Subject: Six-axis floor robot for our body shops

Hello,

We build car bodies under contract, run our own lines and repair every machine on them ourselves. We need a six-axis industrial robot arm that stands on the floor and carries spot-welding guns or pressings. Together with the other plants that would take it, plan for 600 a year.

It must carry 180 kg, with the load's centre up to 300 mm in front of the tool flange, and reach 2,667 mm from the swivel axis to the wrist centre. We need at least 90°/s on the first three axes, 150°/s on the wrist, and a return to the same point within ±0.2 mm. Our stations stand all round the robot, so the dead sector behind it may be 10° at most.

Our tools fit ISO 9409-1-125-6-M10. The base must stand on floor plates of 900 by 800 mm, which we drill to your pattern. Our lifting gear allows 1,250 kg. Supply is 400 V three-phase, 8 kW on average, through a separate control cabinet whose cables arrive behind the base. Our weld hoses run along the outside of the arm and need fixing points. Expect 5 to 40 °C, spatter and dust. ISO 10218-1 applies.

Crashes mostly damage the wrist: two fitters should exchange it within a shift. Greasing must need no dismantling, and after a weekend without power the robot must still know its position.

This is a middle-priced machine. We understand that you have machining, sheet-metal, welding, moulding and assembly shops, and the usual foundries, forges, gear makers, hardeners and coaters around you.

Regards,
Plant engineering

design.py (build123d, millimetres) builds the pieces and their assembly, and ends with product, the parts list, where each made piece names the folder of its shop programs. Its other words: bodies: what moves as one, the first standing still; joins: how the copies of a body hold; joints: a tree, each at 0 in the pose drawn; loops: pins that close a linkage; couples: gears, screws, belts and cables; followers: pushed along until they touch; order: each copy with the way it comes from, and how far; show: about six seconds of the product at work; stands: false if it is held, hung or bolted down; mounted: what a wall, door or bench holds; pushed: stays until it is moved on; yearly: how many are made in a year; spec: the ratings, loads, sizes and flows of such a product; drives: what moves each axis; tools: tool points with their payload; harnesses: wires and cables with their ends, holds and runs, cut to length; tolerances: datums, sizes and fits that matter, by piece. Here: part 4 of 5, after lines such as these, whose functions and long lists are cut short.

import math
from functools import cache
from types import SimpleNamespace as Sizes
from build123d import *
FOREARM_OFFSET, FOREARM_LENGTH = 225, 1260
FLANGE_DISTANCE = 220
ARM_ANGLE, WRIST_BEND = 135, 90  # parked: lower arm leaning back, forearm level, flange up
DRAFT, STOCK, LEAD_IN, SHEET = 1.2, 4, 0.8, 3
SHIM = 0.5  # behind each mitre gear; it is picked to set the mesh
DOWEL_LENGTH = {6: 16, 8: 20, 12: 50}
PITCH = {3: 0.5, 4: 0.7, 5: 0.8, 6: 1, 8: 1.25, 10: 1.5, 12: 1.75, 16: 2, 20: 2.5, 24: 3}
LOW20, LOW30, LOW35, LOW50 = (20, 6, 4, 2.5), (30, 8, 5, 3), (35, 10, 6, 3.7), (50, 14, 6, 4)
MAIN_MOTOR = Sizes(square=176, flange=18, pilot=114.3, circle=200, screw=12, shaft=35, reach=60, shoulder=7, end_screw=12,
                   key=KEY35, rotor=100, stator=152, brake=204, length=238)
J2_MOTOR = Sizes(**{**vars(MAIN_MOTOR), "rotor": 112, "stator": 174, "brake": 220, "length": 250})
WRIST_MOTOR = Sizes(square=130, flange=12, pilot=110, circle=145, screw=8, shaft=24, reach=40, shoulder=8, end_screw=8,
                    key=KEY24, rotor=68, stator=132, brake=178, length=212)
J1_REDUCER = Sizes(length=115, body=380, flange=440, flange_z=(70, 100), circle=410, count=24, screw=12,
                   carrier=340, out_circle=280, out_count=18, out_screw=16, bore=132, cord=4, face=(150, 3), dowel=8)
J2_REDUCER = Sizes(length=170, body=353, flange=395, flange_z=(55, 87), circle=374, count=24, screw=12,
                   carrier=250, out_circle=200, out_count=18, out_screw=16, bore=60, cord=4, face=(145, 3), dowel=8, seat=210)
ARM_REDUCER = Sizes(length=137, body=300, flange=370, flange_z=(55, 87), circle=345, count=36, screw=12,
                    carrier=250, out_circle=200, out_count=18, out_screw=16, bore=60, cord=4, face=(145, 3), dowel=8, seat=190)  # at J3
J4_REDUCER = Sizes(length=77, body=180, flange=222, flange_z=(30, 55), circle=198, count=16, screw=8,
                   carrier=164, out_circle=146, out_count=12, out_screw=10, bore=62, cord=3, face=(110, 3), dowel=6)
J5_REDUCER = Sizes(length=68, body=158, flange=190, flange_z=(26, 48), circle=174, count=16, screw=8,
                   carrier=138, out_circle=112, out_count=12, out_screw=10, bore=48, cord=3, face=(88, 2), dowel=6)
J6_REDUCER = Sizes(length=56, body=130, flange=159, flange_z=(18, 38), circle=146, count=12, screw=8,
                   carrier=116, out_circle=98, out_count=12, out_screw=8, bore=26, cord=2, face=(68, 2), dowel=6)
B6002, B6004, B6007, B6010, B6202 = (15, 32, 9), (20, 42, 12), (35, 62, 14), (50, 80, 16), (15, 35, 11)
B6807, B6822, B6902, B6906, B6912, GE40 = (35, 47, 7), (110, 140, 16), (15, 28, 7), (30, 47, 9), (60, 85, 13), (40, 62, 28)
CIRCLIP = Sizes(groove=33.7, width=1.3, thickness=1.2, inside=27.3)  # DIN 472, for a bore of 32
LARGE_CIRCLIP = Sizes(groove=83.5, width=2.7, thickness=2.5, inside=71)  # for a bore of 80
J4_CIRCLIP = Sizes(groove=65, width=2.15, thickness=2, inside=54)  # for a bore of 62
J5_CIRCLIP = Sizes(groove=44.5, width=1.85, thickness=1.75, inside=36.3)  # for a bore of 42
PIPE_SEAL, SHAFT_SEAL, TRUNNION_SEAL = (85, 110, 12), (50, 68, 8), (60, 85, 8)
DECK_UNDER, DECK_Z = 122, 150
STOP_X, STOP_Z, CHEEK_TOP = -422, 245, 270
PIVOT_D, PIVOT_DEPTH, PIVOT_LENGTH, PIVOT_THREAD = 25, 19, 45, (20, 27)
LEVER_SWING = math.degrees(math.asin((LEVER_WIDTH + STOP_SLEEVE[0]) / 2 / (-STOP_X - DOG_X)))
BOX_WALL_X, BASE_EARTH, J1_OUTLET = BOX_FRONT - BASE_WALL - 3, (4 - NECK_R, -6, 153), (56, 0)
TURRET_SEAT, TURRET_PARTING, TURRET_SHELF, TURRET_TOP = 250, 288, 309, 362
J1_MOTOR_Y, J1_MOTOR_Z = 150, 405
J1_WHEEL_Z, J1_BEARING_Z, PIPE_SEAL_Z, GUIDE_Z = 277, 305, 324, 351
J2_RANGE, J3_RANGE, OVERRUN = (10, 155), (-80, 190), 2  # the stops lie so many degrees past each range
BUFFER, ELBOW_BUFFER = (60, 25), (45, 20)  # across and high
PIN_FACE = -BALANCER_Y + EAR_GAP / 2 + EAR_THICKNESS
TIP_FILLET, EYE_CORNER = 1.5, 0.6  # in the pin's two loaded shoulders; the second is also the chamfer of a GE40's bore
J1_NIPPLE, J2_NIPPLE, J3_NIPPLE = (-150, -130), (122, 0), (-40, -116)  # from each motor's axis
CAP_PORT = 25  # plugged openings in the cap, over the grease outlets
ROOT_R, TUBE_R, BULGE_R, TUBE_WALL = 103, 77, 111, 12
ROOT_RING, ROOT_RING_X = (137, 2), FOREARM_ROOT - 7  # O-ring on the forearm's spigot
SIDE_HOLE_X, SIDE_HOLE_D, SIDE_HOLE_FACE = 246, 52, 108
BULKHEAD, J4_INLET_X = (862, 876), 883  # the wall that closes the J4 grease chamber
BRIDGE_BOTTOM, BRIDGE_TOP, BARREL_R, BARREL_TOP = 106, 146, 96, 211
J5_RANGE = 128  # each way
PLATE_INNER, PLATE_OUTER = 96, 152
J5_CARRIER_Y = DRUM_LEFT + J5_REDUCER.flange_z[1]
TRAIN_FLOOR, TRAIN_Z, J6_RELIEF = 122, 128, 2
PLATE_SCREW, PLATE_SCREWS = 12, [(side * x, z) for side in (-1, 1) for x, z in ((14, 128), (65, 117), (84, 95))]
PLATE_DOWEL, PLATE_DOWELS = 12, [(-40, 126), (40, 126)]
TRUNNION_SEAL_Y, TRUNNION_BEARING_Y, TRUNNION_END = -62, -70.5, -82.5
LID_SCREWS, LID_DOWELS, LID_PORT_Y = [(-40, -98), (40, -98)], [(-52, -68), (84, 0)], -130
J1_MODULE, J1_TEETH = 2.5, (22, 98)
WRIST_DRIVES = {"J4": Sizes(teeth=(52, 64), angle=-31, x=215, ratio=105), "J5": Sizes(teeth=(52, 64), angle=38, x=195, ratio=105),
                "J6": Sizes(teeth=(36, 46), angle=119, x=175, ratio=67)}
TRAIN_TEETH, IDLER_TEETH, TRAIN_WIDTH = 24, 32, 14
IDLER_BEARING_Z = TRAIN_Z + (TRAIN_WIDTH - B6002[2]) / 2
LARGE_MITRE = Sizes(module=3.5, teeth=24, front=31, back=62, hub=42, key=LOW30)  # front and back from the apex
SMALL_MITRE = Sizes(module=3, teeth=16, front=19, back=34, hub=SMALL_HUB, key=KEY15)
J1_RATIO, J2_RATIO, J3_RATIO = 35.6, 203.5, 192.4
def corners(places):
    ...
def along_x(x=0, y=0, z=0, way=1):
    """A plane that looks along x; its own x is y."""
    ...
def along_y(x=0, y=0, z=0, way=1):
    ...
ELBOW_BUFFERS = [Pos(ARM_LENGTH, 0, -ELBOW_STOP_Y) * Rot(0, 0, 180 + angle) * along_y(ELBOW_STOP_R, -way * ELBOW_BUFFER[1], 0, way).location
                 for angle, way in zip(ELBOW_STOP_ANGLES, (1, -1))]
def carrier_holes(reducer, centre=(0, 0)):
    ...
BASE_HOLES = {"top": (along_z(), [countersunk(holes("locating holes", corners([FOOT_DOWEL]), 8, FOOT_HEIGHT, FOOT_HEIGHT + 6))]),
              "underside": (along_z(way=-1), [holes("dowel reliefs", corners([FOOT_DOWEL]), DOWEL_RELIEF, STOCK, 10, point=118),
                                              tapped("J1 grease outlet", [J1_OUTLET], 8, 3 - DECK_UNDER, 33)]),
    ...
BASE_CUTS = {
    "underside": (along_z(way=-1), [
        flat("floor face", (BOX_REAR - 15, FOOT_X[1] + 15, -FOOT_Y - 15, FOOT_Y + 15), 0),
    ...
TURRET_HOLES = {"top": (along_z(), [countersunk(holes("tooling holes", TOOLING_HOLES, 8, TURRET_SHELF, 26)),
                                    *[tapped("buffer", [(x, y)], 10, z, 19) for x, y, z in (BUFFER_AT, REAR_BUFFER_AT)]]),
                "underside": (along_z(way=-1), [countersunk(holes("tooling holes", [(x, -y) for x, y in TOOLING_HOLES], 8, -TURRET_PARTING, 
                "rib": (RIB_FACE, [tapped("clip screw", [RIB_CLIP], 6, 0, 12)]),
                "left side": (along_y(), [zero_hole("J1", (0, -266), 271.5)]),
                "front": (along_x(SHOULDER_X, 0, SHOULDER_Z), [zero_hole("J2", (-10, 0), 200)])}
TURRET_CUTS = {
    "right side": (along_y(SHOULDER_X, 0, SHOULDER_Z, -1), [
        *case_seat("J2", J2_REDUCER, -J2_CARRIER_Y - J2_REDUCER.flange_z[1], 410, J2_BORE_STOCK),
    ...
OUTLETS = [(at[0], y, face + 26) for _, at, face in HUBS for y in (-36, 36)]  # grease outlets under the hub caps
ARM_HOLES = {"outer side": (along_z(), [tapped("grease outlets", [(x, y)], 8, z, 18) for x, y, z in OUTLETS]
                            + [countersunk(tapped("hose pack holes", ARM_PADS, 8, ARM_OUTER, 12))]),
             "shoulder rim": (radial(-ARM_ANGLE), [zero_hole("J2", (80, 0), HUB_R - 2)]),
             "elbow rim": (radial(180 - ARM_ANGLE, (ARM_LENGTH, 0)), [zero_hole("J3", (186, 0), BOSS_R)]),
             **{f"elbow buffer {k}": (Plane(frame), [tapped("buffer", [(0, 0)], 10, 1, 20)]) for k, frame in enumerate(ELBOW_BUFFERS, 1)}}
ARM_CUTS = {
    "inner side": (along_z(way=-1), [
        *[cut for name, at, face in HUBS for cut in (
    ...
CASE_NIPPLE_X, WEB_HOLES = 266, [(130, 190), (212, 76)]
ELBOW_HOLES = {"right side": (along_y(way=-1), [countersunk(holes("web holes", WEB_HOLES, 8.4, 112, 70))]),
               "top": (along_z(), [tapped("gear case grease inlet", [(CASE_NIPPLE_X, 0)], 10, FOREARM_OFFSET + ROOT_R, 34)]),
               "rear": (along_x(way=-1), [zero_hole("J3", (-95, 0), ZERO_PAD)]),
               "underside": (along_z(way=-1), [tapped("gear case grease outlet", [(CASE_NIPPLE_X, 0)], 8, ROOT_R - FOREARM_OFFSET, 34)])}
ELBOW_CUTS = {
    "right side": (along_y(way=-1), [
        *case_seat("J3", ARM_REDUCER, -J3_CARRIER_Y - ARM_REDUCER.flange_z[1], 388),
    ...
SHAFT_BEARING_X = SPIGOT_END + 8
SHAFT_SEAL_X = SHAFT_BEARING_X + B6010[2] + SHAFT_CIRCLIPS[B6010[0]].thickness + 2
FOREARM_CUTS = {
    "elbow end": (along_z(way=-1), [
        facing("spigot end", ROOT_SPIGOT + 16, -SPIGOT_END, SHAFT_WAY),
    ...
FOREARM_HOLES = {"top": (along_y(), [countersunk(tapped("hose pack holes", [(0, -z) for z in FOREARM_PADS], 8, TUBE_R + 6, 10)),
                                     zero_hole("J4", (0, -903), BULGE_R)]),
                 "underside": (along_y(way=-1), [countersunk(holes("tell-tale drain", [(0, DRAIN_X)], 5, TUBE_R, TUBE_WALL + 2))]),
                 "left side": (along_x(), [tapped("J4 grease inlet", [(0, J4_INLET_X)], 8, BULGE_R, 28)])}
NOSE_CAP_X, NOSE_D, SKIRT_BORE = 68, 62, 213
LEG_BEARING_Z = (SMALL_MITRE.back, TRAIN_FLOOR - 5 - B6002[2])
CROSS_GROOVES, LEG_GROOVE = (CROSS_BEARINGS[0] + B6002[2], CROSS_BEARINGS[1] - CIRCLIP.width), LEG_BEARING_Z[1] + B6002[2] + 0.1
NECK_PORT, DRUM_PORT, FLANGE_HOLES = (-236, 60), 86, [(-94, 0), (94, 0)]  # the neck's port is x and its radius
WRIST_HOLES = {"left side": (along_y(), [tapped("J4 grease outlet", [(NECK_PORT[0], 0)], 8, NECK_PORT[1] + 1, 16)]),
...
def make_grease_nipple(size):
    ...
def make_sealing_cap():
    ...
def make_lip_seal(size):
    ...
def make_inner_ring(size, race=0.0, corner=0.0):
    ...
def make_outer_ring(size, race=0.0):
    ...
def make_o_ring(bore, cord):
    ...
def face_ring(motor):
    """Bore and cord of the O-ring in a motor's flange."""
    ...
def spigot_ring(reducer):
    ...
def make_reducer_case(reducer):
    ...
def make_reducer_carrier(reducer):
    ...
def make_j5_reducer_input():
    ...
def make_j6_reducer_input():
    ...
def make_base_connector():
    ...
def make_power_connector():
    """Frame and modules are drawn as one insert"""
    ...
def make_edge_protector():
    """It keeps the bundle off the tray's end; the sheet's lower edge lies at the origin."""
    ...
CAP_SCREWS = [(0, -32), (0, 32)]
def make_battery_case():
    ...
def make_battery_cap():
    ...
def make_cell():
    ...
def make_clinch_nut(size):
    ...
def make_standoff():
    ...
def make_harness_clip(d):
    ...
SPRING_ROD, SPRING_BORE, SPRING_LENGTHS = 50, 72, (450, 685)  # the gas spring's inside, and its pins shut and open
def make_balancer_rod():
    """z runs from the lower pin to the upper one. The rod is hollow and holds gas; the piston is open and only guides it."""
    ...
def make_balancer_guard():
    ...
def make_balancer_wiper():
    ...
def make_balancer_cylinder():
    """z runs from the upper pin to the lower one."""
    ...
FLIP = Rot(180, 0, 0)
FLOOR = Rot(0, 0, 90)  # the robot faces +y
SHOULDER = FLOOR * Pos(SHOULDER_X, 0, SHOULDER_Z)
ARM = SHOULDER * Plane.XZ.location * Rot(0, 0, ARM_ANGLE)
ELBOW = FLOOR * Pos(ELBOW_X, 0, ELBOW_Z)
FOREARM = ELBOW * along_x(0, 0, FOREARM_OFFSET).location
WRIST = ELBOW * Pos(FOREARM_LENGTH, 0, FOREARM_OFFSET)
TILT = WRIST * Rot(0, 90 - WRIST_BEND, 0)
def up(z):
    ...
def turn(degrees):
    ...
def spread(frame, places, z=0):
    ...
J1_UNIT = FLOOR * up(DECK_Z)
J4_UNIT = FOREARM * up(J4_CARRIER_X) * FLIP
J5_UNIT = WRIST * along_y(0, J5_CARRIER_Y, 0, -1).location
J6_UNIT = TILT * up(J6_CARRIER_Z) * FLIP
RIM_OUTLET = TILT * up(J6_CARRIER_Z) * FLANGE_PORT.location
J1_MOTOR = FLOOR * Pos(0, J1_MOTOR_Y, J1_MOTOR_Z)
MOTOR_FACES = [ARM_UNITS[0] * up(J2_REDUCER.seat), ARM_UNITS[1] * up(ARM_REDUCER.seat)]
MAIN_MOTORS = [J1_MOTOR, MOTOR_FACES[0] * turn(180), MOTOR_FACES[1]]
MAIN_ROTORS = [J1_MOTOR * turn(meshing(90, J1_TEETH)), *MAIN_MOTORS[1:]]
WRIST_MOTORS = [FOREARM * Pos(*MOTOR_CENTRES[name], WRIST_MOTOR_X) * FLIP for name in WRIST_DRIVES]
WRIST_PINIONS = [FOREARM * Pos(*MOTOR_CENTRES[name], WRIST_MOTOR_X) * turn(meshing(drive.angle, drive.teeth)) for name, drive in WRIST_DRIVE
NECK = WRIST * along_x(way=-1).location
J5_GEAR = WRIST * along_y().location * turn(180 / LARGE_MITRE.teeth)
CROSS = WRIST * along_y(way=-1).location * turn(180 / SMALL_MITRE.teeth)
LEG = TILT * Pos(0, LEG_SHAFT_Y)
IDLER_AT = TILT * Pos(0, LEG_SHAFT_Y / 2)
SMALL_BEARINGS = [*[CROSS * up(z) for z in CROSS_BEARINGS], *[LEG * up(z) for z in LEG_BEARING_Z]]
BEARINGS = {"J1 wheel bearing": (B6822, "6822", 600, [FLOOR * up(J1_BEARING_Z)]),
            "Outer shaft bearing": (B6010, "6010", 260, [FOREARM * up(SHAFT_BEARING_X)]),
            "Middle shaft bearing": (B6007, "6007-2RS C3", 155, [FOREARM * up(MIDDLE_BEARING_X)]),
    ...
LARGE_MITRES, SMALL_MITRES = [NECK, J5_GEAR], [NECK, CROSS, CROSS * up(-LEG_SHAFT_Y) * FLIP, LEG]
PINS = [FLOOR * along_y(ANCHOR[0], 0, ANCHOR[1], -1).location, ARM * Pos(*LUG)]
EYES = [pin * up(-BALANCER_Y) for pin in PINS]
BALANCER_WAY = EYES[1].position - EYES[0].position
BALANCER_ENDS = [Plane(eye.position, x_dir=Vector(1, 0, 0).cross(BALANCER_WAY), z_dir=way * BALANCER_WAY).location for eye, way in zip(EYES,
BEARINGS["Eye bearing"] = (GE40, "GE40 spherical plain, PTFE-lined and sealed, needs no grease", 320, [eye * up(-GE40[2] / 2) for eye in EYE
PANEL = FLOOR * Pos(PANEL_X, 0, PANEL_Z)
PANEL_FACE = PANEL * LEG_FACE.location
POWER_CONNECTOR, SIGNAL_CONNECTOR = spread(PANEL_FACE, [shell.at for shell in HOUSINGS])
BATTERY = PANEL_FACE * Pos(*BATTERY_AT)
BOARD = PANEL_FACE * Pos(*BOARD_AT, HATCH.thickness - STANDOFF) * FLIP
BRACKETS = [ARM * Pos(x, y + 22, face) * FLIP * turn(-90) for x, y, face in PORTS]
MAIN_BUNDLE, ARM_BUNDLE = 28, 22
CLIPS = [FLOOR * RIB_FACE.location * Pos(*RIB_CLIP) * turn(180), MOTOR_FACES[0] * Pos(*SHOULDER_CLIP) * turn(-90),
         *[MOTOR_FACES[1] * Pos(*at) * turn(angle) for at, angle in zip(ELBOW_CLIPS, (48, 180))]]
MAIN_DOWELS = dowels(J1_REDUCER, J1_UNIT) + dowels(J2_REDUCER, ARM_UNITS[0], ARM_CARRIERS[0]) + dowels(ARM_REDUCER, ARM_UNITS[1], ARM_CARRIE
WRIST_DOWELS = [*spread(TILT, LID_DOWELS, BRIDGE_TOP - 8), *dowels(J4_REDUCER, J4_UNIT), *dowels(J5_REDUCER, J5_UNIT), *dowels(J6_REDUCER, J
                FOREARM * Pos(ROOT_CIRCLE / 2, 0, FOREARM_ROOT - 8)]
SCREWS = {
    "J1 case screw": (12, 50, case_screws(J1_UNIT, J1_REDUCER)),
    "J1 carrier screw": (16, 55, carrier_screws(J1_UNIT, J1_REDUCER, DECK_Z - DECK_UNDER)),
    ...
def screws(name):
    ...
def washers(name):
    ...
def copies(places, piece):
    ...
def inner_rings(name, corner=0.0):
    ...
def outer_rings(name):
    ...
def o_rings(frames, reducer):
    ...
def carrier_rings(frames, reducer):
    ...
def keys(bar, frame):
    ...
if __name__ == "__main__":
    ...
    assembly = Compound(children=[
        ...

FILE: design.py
        *carrier_rings([J4_UNIT], J4_REDUCER),  # J4 carrier O-ring
        J5_UNIT * make_reducer_case(J5_REDUCER),  # J5 reducer case-1
        J5_UNIT * make_reducer_carrier(J5_REDUCER),  # J5 reducer carrier-1
        J5_GEAR * up(J5_CARRIER_Y) * FLIP * make_j5_reducer_input(),  # J5 reducer input-1
        *o_rings([J5_UNIT], J5_REDUCER),  # J5 O-ring
        *carrier_rings([J5_UNIT], J5_REDUCER),  # J5 carrier O-ring
        J6_UNIT * make_reducer_case(J6_REDUCER),  # J6 reducer case-1
        J6_UNIT * make_reducer_carrier(J6_REDUCER),  # J6 reducer carrier-1
        J6_UNIT * make_j6_reducer_input(),  # J6 reducer input-1
        *o_rings([J6_UNIT], J6_REDUCER),  # J6 O-ring
        *carrier_rings([J6_UNIT], J6_REDUCER),  # J6 carrier O-ring

        MAIN_ROTORS[0] * make_j1_pinion(),  # J1 pinion-1
        FLOOR * up(J1_WHEEL_Z) * make_j1_wheel(),  # J1 wheel-1
        WRIST_PINIONS[0] * make_j4_pinion(),  # J4 pinion-1
        WRIST_PINIONS[1] * make_j5_pinion(),  # J5 pinion-1
        WRIST_PINIONS[2] * make_j6_pinion(),  # J6 pinion-1
        *copies([frame * up(PINION_SEAT) for frame in WRIST_PINIONS], make_washer(8.4, 28, 3)),  # Pinion washer
        FOREARM * up(WRIST_DRIVES["J4"].x) * make_j4_wheel(),  # J4 wheel-1
        FOREARM * up(WRIST_DRIVES["J5"].x) * make_j5_wheel(),  # J5 wheel-1
        FOREARM * up(WRIST_DRIVES["J6"].x) * make_j6_wheel(),  # J6 wheel-1
        FOREARM * make_outer_shaft(),  # Outer shaft-1
        FOREARM * make_middle_shaft(),  # Middle shaft-1
        FOREARM * make_inner_shaft(),  # Inner shaft-1
        FOREARM * up(MIDDLE_BUSH.place) * make_middle_bush(),  # Middle bush-1
        FOREARM * up(INNER_BUSH.place) * make_inner_bush(),  # Inner bush-1
        NECK * make_middle_stub(),  # Middle stub-1
        NECK * make_inner_stub(),  # Inner stub-1
        NECK * make_coupling(),  # Coupling-1
        FOREARM * up(ROOT_RING_X) * make_o_ring(*ROOT_RING),  # Forearm O-ring-1
        CROSS * make_cross_shaft(),  # Cross shaft-1
        LEG * make_leg_shaft(),  # Leg shaft-1
        *keys(OUTER_SHAFT, FOREARM),  # Outer key
        *keys(MIDDLE_SHAFT, FOREARM),  # Middle key
        *keys(INNER_SHAFT, FOREARM),  # Inner key
        *(keys(INNER_STUB, NECK) + keys(CROSS_SHAFT, CROSS) + keys(LEG_SHAFT, LEG)),  # Small key
        *copies([NECK * up(STUB_START + STUB_KEY / 2), J5_GEAR * up(LARGE_MITRE.back - 9)], make_key(LOW30, STUB_KEY)),  # Mitre key
        *copies([FOREARM * up(SHAFT_SEAL_X), FOREARM * up(BULKHEAD[1]) * FLIP], make_lip_seal(SHAFT_SEAL)),  # Shaft seal
        WRIST * along_y(0, TRUNNION_SEAL_Y - TRUNNION_SEAL[2]).location * make_lip_seal(TRUNNION_SEAL),  # Trunnion seal-1
        *copies(LARGE_MITRES, make_large_mitre_gear()),  # Large mitre gear
        *copies(SMALL_MITRES, make_small_mitre_gear()),  # Small mitre gear
        *copies([frame * up(LARGE_MITRE.back - SHIM) for frame in LARGE_MITRES], make_washer(30.1, 37, SHIM)),  # Large shim
        *copies([frame * up(SMALL_MITRE.back - SHIM) for frame in SMALL_MITRES], make_washer(15.1, 21, SHIM)),  # Small shim
        *copies([LEG * up(TRAIN_Z), TILT * up(TRAIN_Z)], make_train_gear()),  # Train gear
        IDLER_AT * up(TRAIN_Z) * turn(180 / IDLER_TEETH) * make_idler_gear(),  # Idler gear-1
        IDLER_AT * up(TRAIN_FLOOR) * make_idler_pin(),  # Idler pin-1
        *copies(WRIST_DOWELS, make_dowel(6, DOWEL_LENGTH[6])),  # Dowel
        *copies(MAIN_DOWELS, make_dowel(8, DOWEL_LENGTH[8])),  # Main dowel
        LEG * up(LEG_BEARING_Z[0] + B6002[2]) * make_bearing_sleeve(),  # Bearing sleeve-1
        *copies([*[CROSS * up(z) for z in CROSS_GROOVES], LEG * up(LEG_GROOVE), IDLER_AT * up(IDLER_BEARING_Z - CIRCLIP.thickness)],
                make_circlip(CIRCLIP)),  # Circlip
        FOREARM * up(SHAFT_BEARING_X - LARGE_CIRCLIP.thickness) * make_circlip(LARGE_CIRCLIP),  # Large circlip-1
        FOREARM * up(MIDDLE_BEARING_X - J4_CIRCLIP.thickness) * make_circlip(J4_CIRCLIP),  # J4 wheel circlip-1
        FOREARM * up(INNER_BEARING_X - J5_CIRCLIP.thickness) * make_circlip(J5_CIRCLIP),  # J5 wheel circlip-1
        FOREARM * up(OUTER_SHAFT.groove.floor) * make_shaft_circlip(OUTER_SHAFT),  # Outer shaft circlip-1
        FOREARM * up(MIDDLE_SHAFT.groove.floor) * make_shaft_circlip(MIDDLE_SHAFT),  # Middle shaft circlip-1
        FOREARM * up(INNER_SHAFT.groove.floor) * make_shaft_circlip(INNER_SHAFT),  # Inner shaft circlip-1
        *copies([TILT * along_y(x, PLATE_INNER - DOWEL_LENGTH[PLATE_DOWEL] / 2, z).location for x, z in PLATE_DOWELS],
                make_dowel(PLATE_DOWEL, DOWEL_LENGTH[PLATE_DOWEL])),  # Side plate dowel

        *copies(SMALL_BEARINGS, make_inner_ring(B6002)),  # Small bearing inner
        *copies(SMALL_BEARINGS, make_outer_ring(B6002)),  # Small bearing outer
        *inner_rings("J1 wheel bearing"),  # J1 wheel bearing inner
        *outer_rings("J1 wheel bearing"),  # J1 wheel bearing outer
        *inner_rings("Outer shaft bearing"),  # Outer shaft bearing inner
        *outer_rings("Outer shaft bearing"),  # Outer shaft bearing outer
        *inner_rings("Middle shaft bearing"),  # Middle shaft bearing inner
        *outer_rings("Middle shaft bearing"),  # Middle shaft bearing outer
        *inner_rings("Neck bearing"),  # Neck bearing inner
        *outer_rings("Neck bearing"),  # Neck bearing outer
        *inner_rings("Inner shaft bearing"),  # Inner shaft bearing inner
        *outer_rings("Inner shaft bearing"),  # Inner shaft bearing outer
        *inner_rings("Middle stub bearing"),  # Middle stub bearing inner
        *outer_rings("Middle stub bearing"),  # Middle stub bearing outer
        *inner_rings("Mitre bearing"),  # Mitre bearing inner
        *outer_rings("Mitre bearing"),  # Mitre bearing outer
        *inner_rings("Inner stub bearing"),  # Inner stub bearing inner
        *outer_rings("Inner stub bearing"),  # Inner stub bearing outer
        *inner_rings("Idler bearing"),  # Idler bearing inner
        *outer_rings("Idler bearing"),  # Idler bearing outer
        *inner_rings("Trunnion bearing"),  # Trunnion bearing inner
        *outer_rings("Trunnion bearing"),  # Trunnion bearing outer
        *inner_rings("Eye bearing", EYE_CORNER),  # Eye bearing inner
        *outer_rings("Eye bearing"),  # Eye bearing outer

        BALANCER_ENDS[0] * make_balancer_rod(),  # Balancer rod-1
        BALANCER_ENDS[0] * make_balancer_guard(),  # Balancer guard-1
        BALANCER_ENDS[0] * make_balancer_wiper(),  # Balancer wiper-1
        BALANCER_ENDS[1] * make_balancer_cylinder(),  # Balancer cylinder-1
        *copies([pin * up(PIN_FACE) for pin in PINS], make_balancer_pin()),  # Balancer pin
        *copies([eye * FLIP * up(GE40[2] / 2) for eye in EYES], make_pin_spacer()),  # Pin spacer

        *copies([J1_MOTOR * Pos(*J1_NIPPLE, TURRET_TOP - 2 - J1_MOTOR_Z),
                 MOTOR_FACES[0] * Pos(*J2_NIPPLE), MOTOR_FACES[1] * Pos(*J3_NIPPLE),
                 ELBOW * Pos(CASE_NIPPLE_X, 0, FOREARM_OFFSET + ROOT_R)], make_grease_nipple(10)),  # Grease nipple
        *copies([WRIST * along_y(*NECK_PORT).location, WRIST * up(-DRUM_PORT) * FLIP, FOREARM * along_x(BULGE_R - 4.5, 0, J4_INLET_X).location,
                 TILT * Pos(0, LID_PORT_Y, BRIDGE_TOP + 14)]
                + [ARM * Pos(*outlet) for outlet in OUTLETS]
                + spread(TILT * along_y().location, PLATE_PORTS, PLATE_OUTER)
                + [ELBOW * Pos(CASE_NIPPLE_X, 0, FOREARM_OFFSET - ROOT_R) * FLIP,
                   FLOOR * Pos(*J1_OUTLET, DECK_UNDER - 3) * FLIP, TILT * Pos(0, LEG_PORT[0], -LEG_PORT[1]) * FLIP],
                make_set_screw(8, 10)),  # Grease plug
        *copies([ELBOW * along_y(SIDE_HOLE_X, 16 - SIDE_HOLE_FACE, FOREARM_OFFSET, -1).location, WRIST * along_x(NOSE_CAP_X).location],
                make_sealing_cap()),  # Sealing cap
        TILT * up(FLANGE_DISTANCE - 8) * make_set_screw(12, 10),  # Flange plug-1
        RIM_OUTLET * up(-1) * make_set_screw(6, 8),  # Rim plug-1

        PANEL * make_connector_panel(),  # Connector panel-1
        PANEL * Pos(*EARTH_AT) * FLIP * make_clinch_nut(6),  # Panel nut-1
        *copies([place * FLIP for place in spread(PANEL_FACE, PANEL_NUTS + HATCH_NUTS, -SHEET)], make_clinch_nut(4)),  # Connector nut
        PANEL_FACE * Pos(*BOARD_AT) * make_board_hatch(),  # Board hatch-1
        *copies(spread(PANEL_FACE, HATCH_NUTS, HATCH.thickness), make_button_screw(4, 8)),  # Hatch screw
        *copies(spread(BOARD, corners([BOARD_HOLE]), -STANDOFF), make_standoff()),  # Standoff
        POWER_CONNECTOR * make_power_connector(),  # Power connector-1
        SIGNAL_CONNECTOR * make_base_connector(),  # Base connector-1
        PANEL * Pos(TRAY_END, 0) * make_edge_protector(),  # Edge protector-1
        BATTERY * make_battery_case(),  # Battery case-1
        BATTERY * make_battery_cap(),  # Battery cap-1
        *copies([BATTERY * Pos(x, y, -26.75) * Rot(180 * (x != y), 0, 0) for x, y in CELL_PLACES], make_cell()),  # Cell
        *copies(spread(PANEL_FACE, PANEL_NUTS, 4) + spread(BATTERY, CAP_SCREWS, 9), make_button_screw(4, 12)),  # Connector screw
        BOARD * make_backup_board(),  # Backup board-1
        *copies(spread(BOARD, corners([BOARD_HOLE]), BOARD_SIZE[2]), make_button_screw(3, 8)),  # Board screw
        *copies(BRACKETS, make_cable_bracket()),  # Cable bracket
        CLIPS[0] * make_harness_clip(MAIN_BUNDLE),  # Large harness clip-1
        *copies(CLIPS[1:], make_harness_clip(ARM_BUNDLE)),  # Harness clip

        *screws("Panel screw"),  # Panel screw
        *screws("Earth screw"),  # Earth screw
        *screws("Box screw"),  # Box screw
        *screws("Clip screw"),  # Clip screw
        *screws("J1 case screw"),  # J1 case screw
        *screws("J1 carrier screw"),  # J1 carrier screw
        *screws("J1 wheel screw"),  # J1 wheel screw
        *screws("J1 pinion screw"),  # J1 pinion screw
        *screws("J2 case screw"),  # J2 case screw
        *screws("Arm case screw"),  # Arm case screw
        *screws("Arm carrier screw"),  # Arm carrier screw
        *screws("Input gear screw"),  # Input gear screw
        *screws("Main motor screw"),  # Main motor screw
        *screws("Wrist motor screw"),  # Wrist motor screw
        *screws("Wrist pinion screw"),  # Wrist pinion screw
        *screws("Balancer pin screw"),  # Balancer pin screw
        *screws("Forearm screw"),  # Forearm screw
        *screws("J4 case screw"),  # J4 case screw
        *screws("J4 carrier screw"),  # J4 carrier screw
        *screws("J5 case screw"),  # J5 case screw
        *screws("J5 carrier screw"),  # J5 carrier screw
        *screws("Side plate screw"),  # Side plate screw
        *screws("J6 long case screw"),  # J6 long case screw
        *screws("J6 short case screw"),  # J6 short case screw
        *screws("J6 housing screw"),  # J6 housing screw
        *screws("Tool flange screw"),  # Tool flange screw
        *(washers("Forearm screw") + washers("J5 carrier screw")),  # Washer
        *washers("Side plate screw"),  # Side plate washer
    ])


# ---------------------------------------------------------------- the product

YELLOW, BLACK = "#f0d018 paint", "black paint"
FRONT, REAR, LEFT, RIGHT, ABOVE, BELOW = [0, 1, 0], [0, -1, 0], [-1, 0, 0], [1, 0, 0], [0, 0, 1], [0, 0, -1]
GEAR_STEEL = "case-hardening steel 16MnCr5"


def point(frame, x=0, y=0, z=0):
    return [round(v, 3) + 0.0 for v in (frame * Pos(x, y, z)).position]


def way(frame, x=0, y=0, z=1):
    return [round(v, 6) + 0.0 for v in ((frame * Pos(x, y, z)).position - frame.position).normalized()]


def numbered(name, *numbers):
    return [f"{name}-{k}" for k in numbers]


def first(name, count):
    return numbered(name, *range(1, count + 1))


def lot(name, share=0, shares=1):
    """The copies of a screw, or one of several equal shares of them."""
    count = len(SCREWS[name][2]) // shares
    return numbered(name, *range(share * count + 1, (share + 1) * count + 1))


def thread(size, start, end, male=False):
    return {"male": male, "d": size, "pitch": PITCH[size], "from": list(start), "to": list(end)}


def made(names, material, finish, *setups):
    threads = [thread(cut.thread, point(plane.location, x, y, cut.top), point(plane.location, x, y, cut.top - cut.depth))
               for group in setups for plane, cuts in group.values() for cut in cuts if getattr(cut, "thread", 0) for x, y in cut.places]
    return {name: {"folder": name.lower().replace(" ", "_"), "material": material, "finish": finish, **({"threads": threads} if threads else {})}
            for name in names.split(", ")}


def bought(what, grams, finish="steel", material="steel", *threads):
    return {"bought": what, "grams": grams, "finish": finish, "material": material, **({"threads": threads} if threads else {})}


def stretched_ring(groove, cord):
    """The next stock size under its groove, so that it stays in it; it is drawn as fitted."""
    bore = 5 * math.floor(0.99 * groove / 5)
    return bought(f"O-ring {bore} x {cord}, NBR 70, stretched onto a groove of {groove}", round(0.003 * (bore + cord) * cord ** 2, 1), "black rubber", "rubber NBR")


def motor_pieces(name, motor, what, grams):
    end = thread(motor.end_screw, (0, 0, -motor.reach), (0, 0, 2.4 * motor.end_screw - motor.reach))
    return {f"{name} stator": bought(what, grams[0], BLACK), f"{name} rotor": bought(what, grams[1], "steel", "steel", end),
            f"{name} brake": bought(what, grams[2], BLACK), f"{name} encoder": bought(what, grams[3], BLACK, "aluminium")}


def carrier_ring(name):
    """Both reducers of the lower arm take the same one."""
    return f"{'Arm' if name == 'J2' else name} carrier O-ring"


def reducer_pieces(name, reducer, what, grams, *input_threads):
    # The main bearings that hold the carrier in the case are not drawn
    threads = [thread(reducer.out_screw, (x, y, 0), (x, y, 2 * reducer.out_screw)) for x, y in carrier_holes(reducer)]
    return {f"{name} reducer case": bought(what, grams[0], YELLOW), f"{name} reducer carrier": bought(what, grams[1], "steel", "steel", *threads),
            f"{name} reducer input": bought(what, grams[2], "steel", "steel", *input_threads),
            f"{name} O-ring": stretched_ring(*spigot_ring(reducer)),
            carrier_ring(name): {"bought": "ORING {}x{}".format(*reducer.face)}}


GAS_SPRING = "nitrogen gas spring balancer, 27 kN open and 43 kN shut, 235 mm stroke, with rod guard"
BATTERY_BOX = "panel battery holder for 4 D cells in series, with spring contacts, leads and cap"
PIECES = {
    # The A356 castings go to an outside heat treater for T6 before they are machined; the 42CrMo4 is bought as hardened and tempered bar and tube
    **made("Base", "cast iron", YELLOW, BASE_HOLES, BASE_CUTS),
    **made("Turret", "ductile iron", YELLOW, TURRET_HOLES, TURRET_CUTS),
    **made("Lower arm", "ductile iron", YELLOW, ARM_HOLES, ARM_CUTS),
    **made("Elbow housing", "ductile iron", YELLOW, ELBOW_HOLES, ELBOW_CUTS),
    **made("Forearm", "aluminium A356", YELLOW, FOREARM_CUTS, FOREARM_HOLES),
    **made("Wrist body", "ductile iron", YELLOW, WRIST_HOLES, WRIST_CUTS),
    **made("Tilting housing", "aluminium A356", YELLOW, TILT_HOLES, TILT_CUTS),
    **made("Side plate", "aluminium A356", YELLOW, PLATE_HOLES, PLATE_CUTS),
    **made("J6 housing", "aluminium A356", YELLOW, BARREL_CUTS),
    **made("Tool flange", "steel C45", "blackened steel", FLANGE_CUTS),
    **made("Cable pipe, Bearing sleeve", "structural steel S355", "blackened steel"),
    **made("Pin spacer, Stop lever", "structural steel S355", YELLOW),
    **made("Balancer pin", "alloy steel 42CrMo4", YELLOW),
    **made("Middle bush, Inner bush", "phosphor bronze", "bronze"),
    **made("Harness guide", "acetal (POM)", "black plastic"),
    **made("Outer shaft, Middle shaft, Inner shaft, Middle stub, Inner stub, Coupling, Cross shaft, Leg shaft, Idler pin", "alloy steel 42CrMo4", "steel"),
    **made("J1 pinion, J1 wheel, J4 pinion, J4 wheel, J5 pinion, J5 wheel, J6 pinion, J6 wheel, Train gear, Idler gear, "
           "Large mitre gear, Small mitre gear", GEAR_STEEL, "steel"),

    **made("Hub cap, Wrist cover", "steel DC01", YELLOW),
    **made("Connector panel, Board hatch, Cable bracket", "steel DC01", BLACK),
    **made("Backup board", "FR4", "green"),
    **made("Cover gasket", "rubber NBR", "black rubber"),
    **motor_pieces("Main motor", MAIN_MOTOR, "AC servo motor 400 V 5.9 kW, 28 N m, up to 4000 rpm, with shaft oil seal, "
                   "spring-applied brake 55 N m and absolute encoder", (13500, 7000, 3900, 600)),
    **motor_pieces("J2 motor", J2_MOTOR, "AC servo motor 400 V 7.5 kW, 40 N m, up to 4000 rpm, with shaft oil seal, "
                   "spring-applied brake 55 N m and absolute encoder", (15000, 9300, 3600, 600)),
    **motor_pieces("Wrist motor", WRIST_MOTOR, "AC servo motor 400 V 2 kW, 10 N m, up to 4000 rpm, with shaft oil seal, "
                   "spring-applied brake 16 N m and absolute encoder", (5200, 2800, 1650, 350)),
    **reducer_pieces("J1", J1_REDUCER, "hollow cycloidal reducer RV-320C, ratio 35.6, with main bearings and seal", (30000, 46000, 3500),
                     *[thread(8, (x, y, J1_WHEEL_Z - DECK_Z), (x, y, J1_WHEEL_Z - DECK_Z - 10)) for x, y in WHEEL_SCREWS]),
    **reducer_pieces("J2", J2_REDUCER, "cycloidal reducer RV-700N, ratio 203.5, with main bearings and seal", (44000, 56200, 1800)),
    **reducer_pieces("Arm", ARM_REDUCER, "cycloidal reducer RV-450E, ratio 192.4, with main bearings and seal", (25000, 39600, 1800)),
    **reducer_pieces("J4", J4_REDUCER, "hollow cycloidal reducer 1080 N m, ratio 105, with main bearings and seal", (4800, 8700, 800)),
    **reducer_pieces("J5", J5_REDUCER, "cycloidal reducer 1080 N m, 1960 peak, ratio 105, with main bearings and seal", (3400, 6200, 800)),
    **reducer_pieces("J6", J6_REDUCER, "cycloidal reducer 590 N m, 1030 peak, ratio 67, with main bearings and seal", (1900, 4100, 250)),
    "Main motor O-ring": {"bought": "ORING {}x{}".format(*face_ring(MAIN_MOTOR))},
    "Wrist motor O-ring": {"bought": "ORING {}x{}".format(*face_ring(WRIST_MOTOR))},
    "Forearm O-ring": stretched_ring(*ROOT_RING),
    "Circlip": {**bought("circlip for bores DIN 472 32 x 1.2", 2, "blackened steel", "spring steel"), "flexible": True},
    "Large circlip": {**bought("circlip for bores DIN 472 80 x 2.5", 22, "blackened steel", "spring steel"), "flexible": True},
    **{f"{name} circlip": {**bought(f"circlip for {what}", grams, "blackened steel", "spring steel"), "flexible": True}
       for name, what, grams in (("J4 wheel", "bores DIN 472 62 x 2", 11), ("J5 wheel", "bores DIN 472 42 x 1.75", 5),
                                 ("Outer shaft", "shafts DIN 471 50 x 2", 10), ("Middle shaft", "shafts DIN 471 35 x 1.5", 4),
                                 ("Inner shaft", "shafts DIN 471 20 x 1.2", 1.3))},
    "Balancer rod": bought(GAS_SPRING, 5500, YELLOW), "Balancer cylinder": bought(GAS_SPRING, 6500, YELLOW),
    "Balancer guard": bought(GAS_SPRING, 300, "#ece4e4 plastic", "PA6"), "Balancer wiper": bought(GAS_SPRING, 40, "black plastic", "PA6"),
    **{f"{name} {side}": bought(f"bearing {code}, {size[0]} x {size[1]} x {size[2]}", grams * share)
       for name, (size, code, grams, _) in BEARINGS.items() for side, share in (("inner", 0.4), ("outer", 0.6))},
    "Small bearing inner": {"bought": "BEARING 6002"}, "Small bearing outer": {"bought": "BEARING 6002"},
    "Pipe seal": bought("rotary lip seal DIN 3760 85 x 110 x 12", 70, "black rubber", "rubber NBR"),
    "Shaft seal": bought("rotary lip seal DIN 3760 50 x 68 x 8, FKM", 28, "black rubber", "rubber FKM"),
    "Trunnion seal": bought("rotary lip seal DIN 3760 60 x 85 x 8", 40, "black rubber", "rubber NBR"),
    "Sealing cap": bought("bore sealing cap 52 x 7", 20, "black rubber", "rubber NBR"),
    "Outer key": bought("parallel key DIN 6885 14 x 6 x 32", 19), "Middle key": bought("parallel key DIN 6885 10 x 6 x 22", 9),
    "Inner key": bought("parallel key DIN 6885 6 x 4 x 16", 3), "Mitre key": bought("parallel key DIN 6885 8 x 5 x 14", 4),
    "Large shim": bought("shim washer 30 x 37 x 0.5", 1.5), "Small shim": bought("shim washer DIN 988 15 x 21 x 0.5", 0.7),
    "Small key": bought("parallel key DIN 6885 5 x 5 x 12", 3), "Pinion washer": bought("shaft end washer 8.4 x 28 x 3", 13),
    "Eyebolt": bought("lifting eyebolt DIN 580 M24", 800, YELLOW, "steel", thread(24, (0, 0, 0), (0, 0, -36), True)),
    "Stop pivot": bought("shoulder screw ISO 7379 25 x 45, M20", 350, YELLOW, "steel", thread(PIVOT_THREAD[0], (0, 0, 0), (0, 0, -PIVOT_THREAD[1]), True)),
    "Stop pin": bought("hardened dowel pin ISO 8734 25 m6 x 70", 270, YELLOW),
    "Stop sleeve": bought("urethane tube 30 x 24, 25 long, 90 Shore A", 8, "#f0d018 plastic", "polyurethane rubber"),
    "Dowel": {"bought": "ISO2338 6x16"}, "Main dowel": {"bought": "ISO2338 8x20"}, "Side plate dowel": {"bought": "ISO2338 12x50"},
    "Washer": {"bought": "ISO7089 M10", "finish": YELLOW}, "Side plate washer": {"bought": "ISO7089 M12", "finish": YELLOW},  # 300 HV
    **{name: bought(f"urethane stop buffer {d} x {height}, 90 Shore A, on a steel stud M10", grams, "#f0d018 plastic", "polyurethane rubber",
                    thread(10, (0, 0, 0), (0, 0, -16), True))
       for name, (d, height), grams in (("Shoulder buffer", BUFFER, 140), ("Elbow buffer", ELBOW_BUFFER, 75))},
    "Grease nipple": bought("grease nipple DIN 71412 M10 x 1.5", 7, "zinc steel", "steel", thread(10, (0, 0, 0), (0, 0, -6), True)),
    "Power connector": bought("heavy-duty connector, bulkhead housing 24 B with Han-Modular hinged frame and its two earth terminals; crimp modules: "
                              "3 Han CC Protected (4-way, 40 A 830 V, 1.5 to 6 mm2), 2 Han E Protected (6-way, 16 A 830 V, to 4 mm2), "
                              "1 Han DD (12-way, 10 A 250 V, to 2.5 mm2)", 450, BLACK, "aluminium"),
    "Base connector": bought("heavy-duty connector, bulkhead housing 16 B with 40-way crimp insert, 10 A 250 V, to 2.5 mm2", 260, BLACK, "aluminium"),
    "Edge protector": bought(f"clip-on edge protector, EPDM on a steel carrier, for sheet {SHEET}, {EDGE_PROTECTOR[0]} long", 4, "black rubber", "rubber EPDM"),
    "Battery case": bought(BATTERY_BOX, 140, "black plastic", "ABS", *[thread(4, (x, y, 4), (x, y, -6)) for x, y in CAP_SCREWS]),
    "Battery cap": bought(BATTERY_BOX, 30, "black plastic", "ABS"), "Cell": bought("alkaline cell LR20 (D), 1.5 V", 140),
    "Panel nut": {"bought": "CLINCH M6"}, "Connector nut": {"bought": "CLINCH M4"}, "Standoff": {"bought": "STANDOFF M3x10"},
    "Connector screw": {"bought": "ISO7380 M4x12"}, "Hatch screw": {"bought": "ISO7380 M4x8"}, "Board screw": {"bought": "ISO7380 M3x8"},
    "Large harness clip": bought(f"rubber-lined P-clip DIN 3016, {MAIN_BUNDLE} x 20", 45, "black rubber"),
    "Harness clip": bought(f"rubber-lined P-clip DIN 3016, {ARM_BUNDLE} x 20", 38, "black rubber"),
    "Grease plug": {"bought": "ISO4026 M8x10"},  # set with thread sealant
    "Flange plug": {"bought": "ISO4026 M12x10"},
    "Rim plug": {"bought": "ISO4026 M6x8"},  # set with thread sealant
    "Cap plug": bought(f"blanking plug for a hole of {CAP_PORT} in sheet of 2, EPDM", 3, "black rubber", "rubber EPDM"),
    "Hub cap screw": {"bought": "ISO7380 M6x12", "finish": YELLOW}, "Cover screw": {"bought": "ISO7380 M5x12", "finish": YELLOW},
    **{name: {"bought": f"ISO4762 M{size}x{length}"} for name, (size, length, _) in SCREWS.items()},
}
for painted_over in ("J2 case screw", "Arm case screw", "Balancer pin screw", "Forearm screw", "J4 carrier screw", "J5 carrier screw",
                     "Side plate screw", "J6 housing screw"):
    PIECES[painted_over]["finish"] = YELLOW


# For each axis: its motor's kind and copy, and the kind and number of its flange, O-ring and screws
MOTORS = {1: ("Main", 1, "Main", 1), 2: ("J2", 1, "Main", 2), 3: ("Main", 2, "Main", 3), **{3 + k: ("Wrist", k, "Wrist", k) for k in (1, 2, 3)}}


def motor_parts(axis, *parts):
    kind, k, _, _ = MOTORS[axis]
    return [f"{kind} motor {part}-{k}" for part in parts]


def motor_fixings(axis):
    _, _, kind, k = MOTORS[axis]
    return f"{kind} motor O-ring-{k}", lot(f"{kind} motor screw", k - 1, 3)


def housing(axis):
    """What stands still of a motor."""
    seal, its_screws = motor_fixings(axis)
    return [*motor_parts(axis, "stator", "brake", "encoder"), seal, *its_screws]


FOREARM_WASHERS, PLATE_WASHERS = first("Washer", 16), first("Washer", 28)[16:] + first("Side plate washer", len(PLATE_SCREWS))
BODIES = {
    "base": ["Base-1"],
    "stop lever": ["Stop lever-1"],
    "turret": ["Turret-1", "J1 reducer case-1", "J1 O-ring-1", *lot("J1 case screw"), "J1 wheel bearing outer-1", "Pipe seal-1", *housing(1),
               *housing(2), "J2 reducer case-1", "J2 O-ring-1", *lot("J2 case screw"), "Balancer pin-1", "Pin spacer-1",
               "Eye bearing inner-1", *lot("Balancer pin screw", 0, 2), *first("Shoulder buffer", 2), *first("Grease nipple", 2),
               "Large harness clip-1", "Harness clip-1", *first("Clip screw", 2), "Harness guide-1", *numbered("Main dowel", 1, 3),
               "Stop pin-1", "Stop sleeve-1"],
    "J1 wheel": ["J1 wheel-1", "J1 reducer input-1", "J1 wheel bearing inner-1", *lot("J1 wheel screw")],
    "J1 rotor": [*motor_parts(1, "rotor"), "J1 pinion-1", "J1 pinion screw-1"],
    "J2 rotor": [*motor_parts(2, "rotor"), "J2 reducer input-1", "Input gear screw-1"],
    "lower arm": ["Lower arm-1", "J2 reducer carrier-1", "Arm reducer carrier-1", *first("Arm carrier O-ring", 2), *lot("Arm carrier screw"),
                  *first("Hub cap", 2), *first("Cap plug", 4), *first("Hub cap screw", 6), *numbered("Main dowel", 4, 6), *first("Elbow buffer", 2),
                  "Balancer pin-2", "Pin spacer-2", "Eye bearing inner-2", *lot("Balancer pin screw", 1, 2),
                  *numbered("Grease plug", 5, 6, 7, 8), *first("Cable bracket", 2), *numbered("Clip screw", 5, 6, 7, 8)],
    "balancer rod": ["Balancer rod-1", "Balancer guard-1", "Balancer wiper-1", "Eye bearing outer-1"],
    "balancer cylinder": ["Balancer cylinder-1", "Eye bearing outer-2"],
    "upper arm": ["Elbow housing-1", "Forearm-1", "Arm reducer case-1", "Arm O-ring-1", *lot("Arm case screw"), *housing(3), *housing(4), *housing(5),
                  *housing(6), *lot("Forearm screw"), *FOREARM_WASHERS, "Outer shaft bearing outer-1", "Large circlip-1", *first("Shaft seal", 2),
                  "J4 reducer case-1", "J4 O-ring-1", *lot("J4 case screw"), *numbered("Grease nipple", 3, 4), "Sealing cap-1",
                  *numbered("Harness clip", 2, 3), *numbered("Clip screw", 3, 4), "Forearm O-ring-1", *numbered("Grease plug", 3, 11),
                  "Main dowel-5", *numbered("Dowel", 3, 9)],
    "J3 rotor": [*motor_parts(3, "rotor"), "Arm reducer input-1", "Input gear screw-2"],
    **{f"{name} rotor": [f"Wrist motor rotor-{k}", f"{name} pinion-1", f"Pinion washer-{k}", f"Wrist pinion screw-{k}"] for k, name in enumerate(WRIST_DRIVES, 1)},
    "outer shaft": ["Outer shaft-1", "J4 wheel-1", *first("Outer key", 2), "Outer shaft bearing inner-1", "Middle shaft bearing outer-1", "J4 reducer input-1",
                    "Outer shaft circlip-1", "J4 wheel circlip-1"],
    "middle shaft": ["Middle shaft-1", "Middle bush-1", "J5 wheel-1", *first("Middle key", 2), "Middle shaft bearing inner-1", "Inner shaft bearing outer-1",
                     "Middle stub-1", "Neck bearing inner-1", "Middle stub bearing inner-1", "Large mitre gear-1", "Large shim-1", "Mitre key-1",
                     "Mitre bearing outer-1", "Inner stub bearing outer-1", "Middle shaft circlip-1", "J5 wheel circlip-1"],
    "inner shaft": ["Inner shaft-1", "Inner bush-1", "J6 wheel-1", *first("Inner key", 2), "Inner shaft bearing inner-1", "Inner stub-1", "Coupling-1",
                    *first("Small key", 2), "Mitre bearing inner-1", "Inner stub bearing inner-1", "Small mitre gear-1", "Small shim-1", "Inner shaft circlip-1"],
    "wrist body": ["Wrist body-1", "J4 reducer carrier-1", *lot("J4 carrier screw"), "Neck bearing outer-1", "Middle stub bearing outer-1",
                   *first("Small bearing outer", 2), "Trunnion bearing inner-1", "J5 reducer case-1", "J5 O-ring-1", *lot("J5 case screw"),
                   *first("Grease plug", 2), "Sealing cap-2", "J4 carrier O-ring-1", *first("Circlip", 2), *numbered("Dowel", 4, 5)],
    "J5 input": ["J5 reducer input-1", "Large mitre gear-2", "Large shim-2", "Mitre key-2"],
    "cross shaft": ["Cross shaft-1", *numbered("Small key", 3, 4), *first("Small bearing inner", 2), *numbered("Small mitre gear", 2, 3),
                    *numbered("Small shim", 2, 3)],
    "tilting housing": ["Tilting housing-1", "Side plate-1", "J6 housing-1", "J5 reducer carrier-1", *lot("J5 carrier screw"), *lot("Side plate screw"),
                        *PLATE_WASHERS, "Trunnion bearing outer-1", "Trunnion seal-1", *numbered("Small bearing outer", 3, 4), "Bearing sleeve-1",
                        "Idler pin-1", "Idler bearing inner-1", "J6 reducer case-1", "J6 O-ring-1", *lot("J6 long case screw"), *lot("J6 short case screw"),
                        *lot("J6 housing screw"), *numbered("Dowel", 1, 2, 6, 7), *numbered("Grease plug", 4, 9, 10, 13),
                        "Cover gasket-1", "Wrist cover-1", *first("Cover screw", 6), "J5 carrier O-ring-1", "Circlip-3", *first("Side plate dowel", 2)],
    "leg shaft": ["Leg shaft-1", *numbered("Small key", 5, 6), *numbered("Small bearing inner", 3, 4), "Small mitre gear-4", "Small shim-4", "Train gear-1"],
    "idler": ["Idler gear-1", "Idler bearing outer-1", "Circlip-4"],
    "J6 input": ["J6 reducer input-1", "Train gear-2"],
    "flange": ["Tool flange-1", "J6 reducer carrier-1", *lot("Tool flange screw"), "J6 carrier O-ring-1", "Flange plug-1", "Rim plug-1", "Dowel-8"],
}

# What each bearing's inner and outer ring is pressed to; None is a ring that slides in its seat
SEATS = [("J1 wheel bearing", 1, "J1 wheel-1", None), ("Outer shaft bearing", 1, "Outer shaft-1", None),
         ("Middle shaft bearing", 1, "Middle shaft-1", "J4 wheel-1"), ("Inner shaft bearing", 1, "Inner shaft-1", "J5 wheel-1"),
         ("Neck bearing", 1, "Middle stub-1", None), ("Middle stub bearing", 1, "Middle stub-1", None),
         ("Mitre bearing", 1, "Inner stub-1", "Large mitre gear-1"), ("Inner stub bearing", 1, "Inner stub-1", None),
         ("Trunnion bearing", 1, None, "Tilting housing-1"), *[("Small bearing", k, "Cross shaft-1", None) for k in (1, 2)],
         *[("Small bearing", k, "Leg shaft-1", None) for k in (3, 4)], ("Idler bearing", 1, "Idler pin-1", "Idler gear-1"),
         ("Eye bearing", 1, "Balancer pin-1", "Balancer rod-1"), ("Eye bearing", 2, "Balancer pin-2", "Balancer cylinder-1")]
DOWELLED = [*zip(first("Main dowel", 6), ("Turret-1", "Base-1", "Turret-1", "Lower arm-1", "Elbow housing-1", "Lower arm-1")),
            *zip(first("Dowel", 9)[2:], ("Forearm-1", "Wrist body-1", "Wrist body-1", "Side plate-1", "J6 housing-1", "Tool flange-1", "Elbow housing-1")),
            *[(dowel, "Tilting housing-1") for dowel in first("Dowel", 2) + first("Side plate dowel", 2)]]
CLINCHED = [(nut, "Connector panel-1") for nut in ("Panel nut-1", *first("Connector nut", 16))] + [(post, "Board hatch-1") for post in first("Standoff", 4)]
# Dowels (m6), seals, caps, eye bearings, clinch parts and the driven keys (in P9 seats) are drawn without their oversize
PRESSED = [*[(f"{name} {side}-{k}", seat) for name, k, *seats in SEATS for side, seat in zip(("inner", "outer"), seats) if seat],
           ("Cable pipe-1", "Base-1"), ("Stop pin-1", "Turret-1"), ("Stop sleeve-1", "Stop pin-1"),
           *zip(first("Pin spacer", 2), first("Balancer pin", 2)),
           ("Pipe seal-1", "Turret-1"), ("Harness guide-1", "Turret-1"), ("Shaft seal-1", "Forearm-1"), ("Shaft seal-2", "Forearm-1"),
           ("Trunnion seal-1", "Tilting housing-1"), ("Sealing cap-1", "Elbow housing-1"), ("Sealing cap-2", "Wrist body-1"), ("Idler pin-1", "Tilting housing-1"),
           ("J4 wheel-1", "Outer shaft-1"), ("J5 wheel-1", "Middle shaft-1"), ("J6 wheel-1", "Inner shaft-1"), ("Coupling-1", "Inner stub-1"),
           ("Middle bush-1", "Middle shaft-1"), ("Inner bush-1", "Inner shaft-1"),
           *zip(first("Cap plug", 4), ("Hub cap-1", "Hub cap-1", "Hub cap-2", "Hub cap-2")),
           ("Large mitre gear-1", "Middle stub-1"), ("Large mitre gear-2", "J5 reducer input-1"), ("Small mitre gear-1", "Inner stub-1"),
           ("Small mitre gear-2", "Cross shaft-1"), ("Small mitre gear-3", "Cross shaft-1"), ("Small mitre gear-4", "Leg shaft-1"),
           ("Train gear-1", "Leg shaft-1"), ("Train gear-2", "J6 reducer input-1"), ("Small key-3", "Cross shaft-1"),
           *DOWELLED, *CLINCHED, ("Balancer guard-1", "Balancer rod-1"), ("Balancer wiper-1", "Balancer guard-1")]  # the guard comes fitted


def hinge(name, on, frame, axis, moves=None, **more):
    return {"name": name, "type": "hinge", "on": on, "moves": moves or name, "at": point(frame), "axis": axis, **more}


ELBOW_ANGLE = 90 - ARM_ANGLE  # from square to the lower arm
# The sleeved pin under the turret's dog pushes the stop lever aside until it meets a cheek, 2 degrees past each end of J1's range.
# The lever stays where it was pushed; at the other end of the range the pin meets the side of its head, and swings it over.
# At full stretch, load and speed the robot brings 6.3 kJ. The sleeve is crushed, and the mild steel lever (4.7 kN m) bends round the
# cheek with about 80 kN on the pin: in 13 degrees of J1 it takes 4 to 5 kJ, and the brake 2. Its head, 64 wide, then jams in the
# gap of 54 between pin and cheek, so the turret cannot pass. Lever, sleeve, pin and pivot are renewed after such a crash.
JOINTS = [
    hinge("J1", "base", J1_UNIT, ABOVE, "turret", range=[-178, 178]),
    hinge("J2", "turret", SHOULDER, RIGHT, "lower arm", range=[end - ARM_ANGLE for end in J2_RANGE]),
    hinge("J3", "lower arm", ELBOW, RIGHT, "upper arm", range=[end - ELBOW_ANGLE for end in J3_RANGE]),
    hinge("J4", "upper arm", J4_UNIT, FRONT, "wrist body", range=[-360, 360]),
    hinge("J5", "wrist body", WRIST, RIGHT, "tilting housing", range=[-J5_RANGE - WRIST_BEND, J5_RANGE - WRIST_BEND]),
    hinge("J6", "tilting housing", J6_UNIT, ABOVE, "flange", range=[-360, 360]),
    hinge("stop lever", "base", FLOOR * Pos(STOP_X, 0, STOP_Z), ABOVE, range=[-LEVER_SWING, LEVER_SWING]),
    hinge("J1 wheel", "turret", FLOOR * up(J1_WHEEL_Z), ABOVE), hinge("J1 rotor", "turret", J1_MOTOR, ABOVE),
    hinge("J2 rotor", "turret", MAIN_MOTORS[1], RIGHT), hinge("J3 rotor", "upper arm", MAIN_MOTORS[2], RIGHT),
    *[hinge(f"{name} rotor", "upper arm", frame, FRONT) for name, frame in zip(WRIST_DRIVES, WRIST_MOTORS)],
    hinge("outer shaft", "upper arm", FOREARM * up(SHAFT_BEARING_X), FRONT),
    # The middle and inner shafts run in each other and in the J4 wheel and wrist body, the cross shaft in the wrist body;
    # each is hinged on the coaxial link that its angle is measured from
    hinge("middle shaft", "upper arm", FOREARM * up(MIDDLE_SHAFT.start), FRONT), hinge("inner shaft", "upper arm", FOREARM * up(INNER_BEARING_X), FRONT),
    hinge("J5 input", "wrist body", J5_UNIT, RIGHT), hinge("cross shaft", "tilting housing", CROSS * up(SMALL_MITRE.back), RIGHT),
    hinge("leg shaft", "tilting housing", LEG * up(SMALL_MITRE.back), ABOVE), hinge("idler", "tilting housing", IDLER_AT * up(TRAIN_Z), ABOVE),
    hinge("J6 input", "tilting housing", TILT * up(TRAIN_Z), ABOVE),
    hinge("balancer rod", "turret", EYES[0], RIGHT),
    {"name": "balancer stroke", "type": "slide", "on": "balancer rod", "moves": "balancer cylinder", "at": point(EYES[0]), "axis": way(BALANCER_ENDS[0]),
     "range": [length - BALANCER_WAY.length for length in SPRING_LENGTHS]},
]


def couple(follows, drive, ratio, driven, driver, **more):
    return {"follows": follows, "drive": drive, "ratio": ratio, "between": [driven, driver], **more}


# The wrist is a differential: the middle shaft also turns by J4, and the inner shaft by J4 and J5, which the controller adds
# at their motors. Each shaft follows only its own axis here
COUPLES = [
    couple("J1 wheel", "J1", -J1_RATIO, "J1 reducer input-1", "J1 reducer carrier-1", unit=True),
    couple("J1 rotor", "J1 wheel", -J1_TEETH[1] / J1_TEETH[0], "J1 pinion-1", "J1 wheel-1"),
    couple("J2 rotor", "J2", J2_RATIO, "J2 reducer input-1", "J2 reducer carrier-1", unit=True),
    couple("J3 rotor", "J3", -J3_RATIO, "Arm reducer input-1", "Arm reducer carrier-1", unit=True),
    couple("outer shaft", "J4", WRIST_DRIVES["J4"].ratio, "J4 reducer input-1", "J4 reducer carrier-1", unit=True),
    couple("J5 input", "J5", WRIST_DRIVES["J5"].ratio, "J5 reducer input-1", "J5 reducer carrier-1", unit=True),
    couple("middle shaft", "J5 input", -1, "Large mitre gear-1", "Large mitre gear-2"),
    couple("J6 input", "J6", WRIST_DRIVES["J6"].ratio, "J6 reducer input-1", "J6 reducer carrier-1", unit=True),
    couple("idler", "J6 input", -TRAIN_TEETH / IDLER_TEETH, "Idler gear-1", "Train gear-2"),
    couple("leg shaft", "idler", -IDLER_TEETH / TRAIN_TEETH, "Train gear-1", "Idler gear-1"),
    couple("cross shaft", "leg shaft", 1, "Small mitre gear-3", "Small mitre gear-4"),
    couple("inner shaft", "cross shaft", 1, "Small mitre gear-1", "Small mitre gear-2"),
    *[couple(f"{name} rotor", f"{bar} shaft", -drive.teeth[1] / drive.teeth[0], f"{name} pinion-1", f"{name} wheel-1")
      for (name, drive), bar in zip(WRIST_DRIVES.items(), ("outer", "middle", "inner"))],
]


def put(names, side=None, travel=60):
    return {"put": [names] if isinstance(names, str) else names, **({"from": side, "travel": travel} if side else {})}


def hooked(names, *moves):
    """A step of several straight moves (side, length), from its place outward."""
    return {**put(names), "path": [[length * v for v in side] for side, length in moves]}


def from_both_sides(names):
    """A ring of screws or washers round a tube: each half comes in from its own side."""
    half = len(names) // 2
    return [hooked(share, (FRONT, 43), (side, 200)) for share, side in ((names[:half], ABOVE), (names[half:], BELOW))]


def group(name, *steps):
    return {"group": name, "steps": steps}


def bearing(name, k=1):
    return [f"{name} inner-{k}", f"{name} outer-{k}"]


def reducer_steps(name, side, parts=("case", "carrier", "input")):
    return [put([f"{name} reducer {part}-1" for part in parts]), put(f"{name} O-ring-1", side, 90),
            put(f"{carrier_ring(name)}-{2 if name == 'Arm' else 1}", [-v for v in side], 20)]


def motor_steps(axis, side, *fittings):
    """The motor takes its O-ring and gear on the bench, and then goes in from this side."""
    shaft_side, (seal, its_screws) = [-v for v in side], motor_fixings(axis)
    return [group(f"J{axis} motor", put(motor_parts(axis, "stator", "rotor", "brake", "encoder")), *[put(name, shaft_side, 130) for name in (seal, *fittings)]),
            put(f"@J{axis} motor", side, 200), put(its_screws, side)]


# Each press is backed so that no force goes through a bearing's balls; a bearing that is tight on both rings is pressed on both at once.
ORDER = [
    put("Base-1"), put(["Cable pipe-1", "Main dowel-2"], ABOVE), put(first("Eyebolt", 4), ABOVE), put("Stop lever-1", ABOVE),
    put("Stop pivot-1", ABOVE, 80), put("Grease plug-12", BELOW), put("Earth screw-2", REAR, 140), put("Box screw-1", RIGHT),
    group("turret", *reducer_steps("J1", ABOVE), put("J1 wheel-1", ABOVE), put(lot("J1 wheel screw"), ABOVE), put(bearing("J1 wheel bearing"), ABOVE),
          group("turret casting", put("Turret-1"), put("Harness guide-1", BELOW, 130), put(["Pipe seal-1", "Main dowel-1", "Stop pin-1"], BELOW, 100),
                put("Stop sleeve-1", BELOW), put(["Grease nipple-1", *first("Shoulder buffer", 2)], ABOVE, 20), put("Main dowel-3", RIGHT),
                put("Grease nipple-2", LEFT), put("Large harness clip-1", way(CLIPS[0])), put("Clip screw-1", way(CLIPS[0]))),
          put("@turret casting", ABOVE, 100), put(lot("J1 case screw"), BELOW)),
    put("@turret", ABOVE, 220), put(lot("J1 carrier screw"), BELOW),  # the base stands on an open assembly stand
    *motor_steps(1, ABOVE, "J1 pinion-1", "J1 pinion screw-1"),

    group("J2 reducer", *reducer_steps("J2", LEFT, ("case", "carrier"))), put("@J2 reducer", RIGHT, 100), put(lot("J2 case screw"), RIGHT),
    group("lower arm", put("Lower arm-1"), put(numbered("Main dowel", 4, 6), LEFT),
          *[put(f"Elbow buffer-{k}", way(ARM * frame), 20) for k, frame in enumerate(ELBOW_BUFFERS, 1)]),
    put("@lower arm", RIGHT, 140), put(lot("Arm carrier screw", 0, 2), RIGHT),
    *motor_steps(2, LEFT, "J2 reducer input-1", "Input gear screw-1"),

    group("elbow", put("Elbow housing-1"), put("Main dowel-5", RIGHT),
          group("J3 reducer", *reducer_steps("Arm", LEFT, ("case", "carrier"))), put("@J3 reducer", RIGHT), put(lot("Arm case screw"), RIGHT),
          put("Grease nipple-3", LEFT), put("Grease nipple-4", ABOVE), put("Grease plug-11", BELOW), put("Sealing cap-1", RIGHT)),
    put("@elbow", LEFT), put(lot("Arm carrier screw", 1, 2), RIGHT),
    *motor_steps(3, LEFT, "Arm reducer input-1", "Input gear screw-2"),
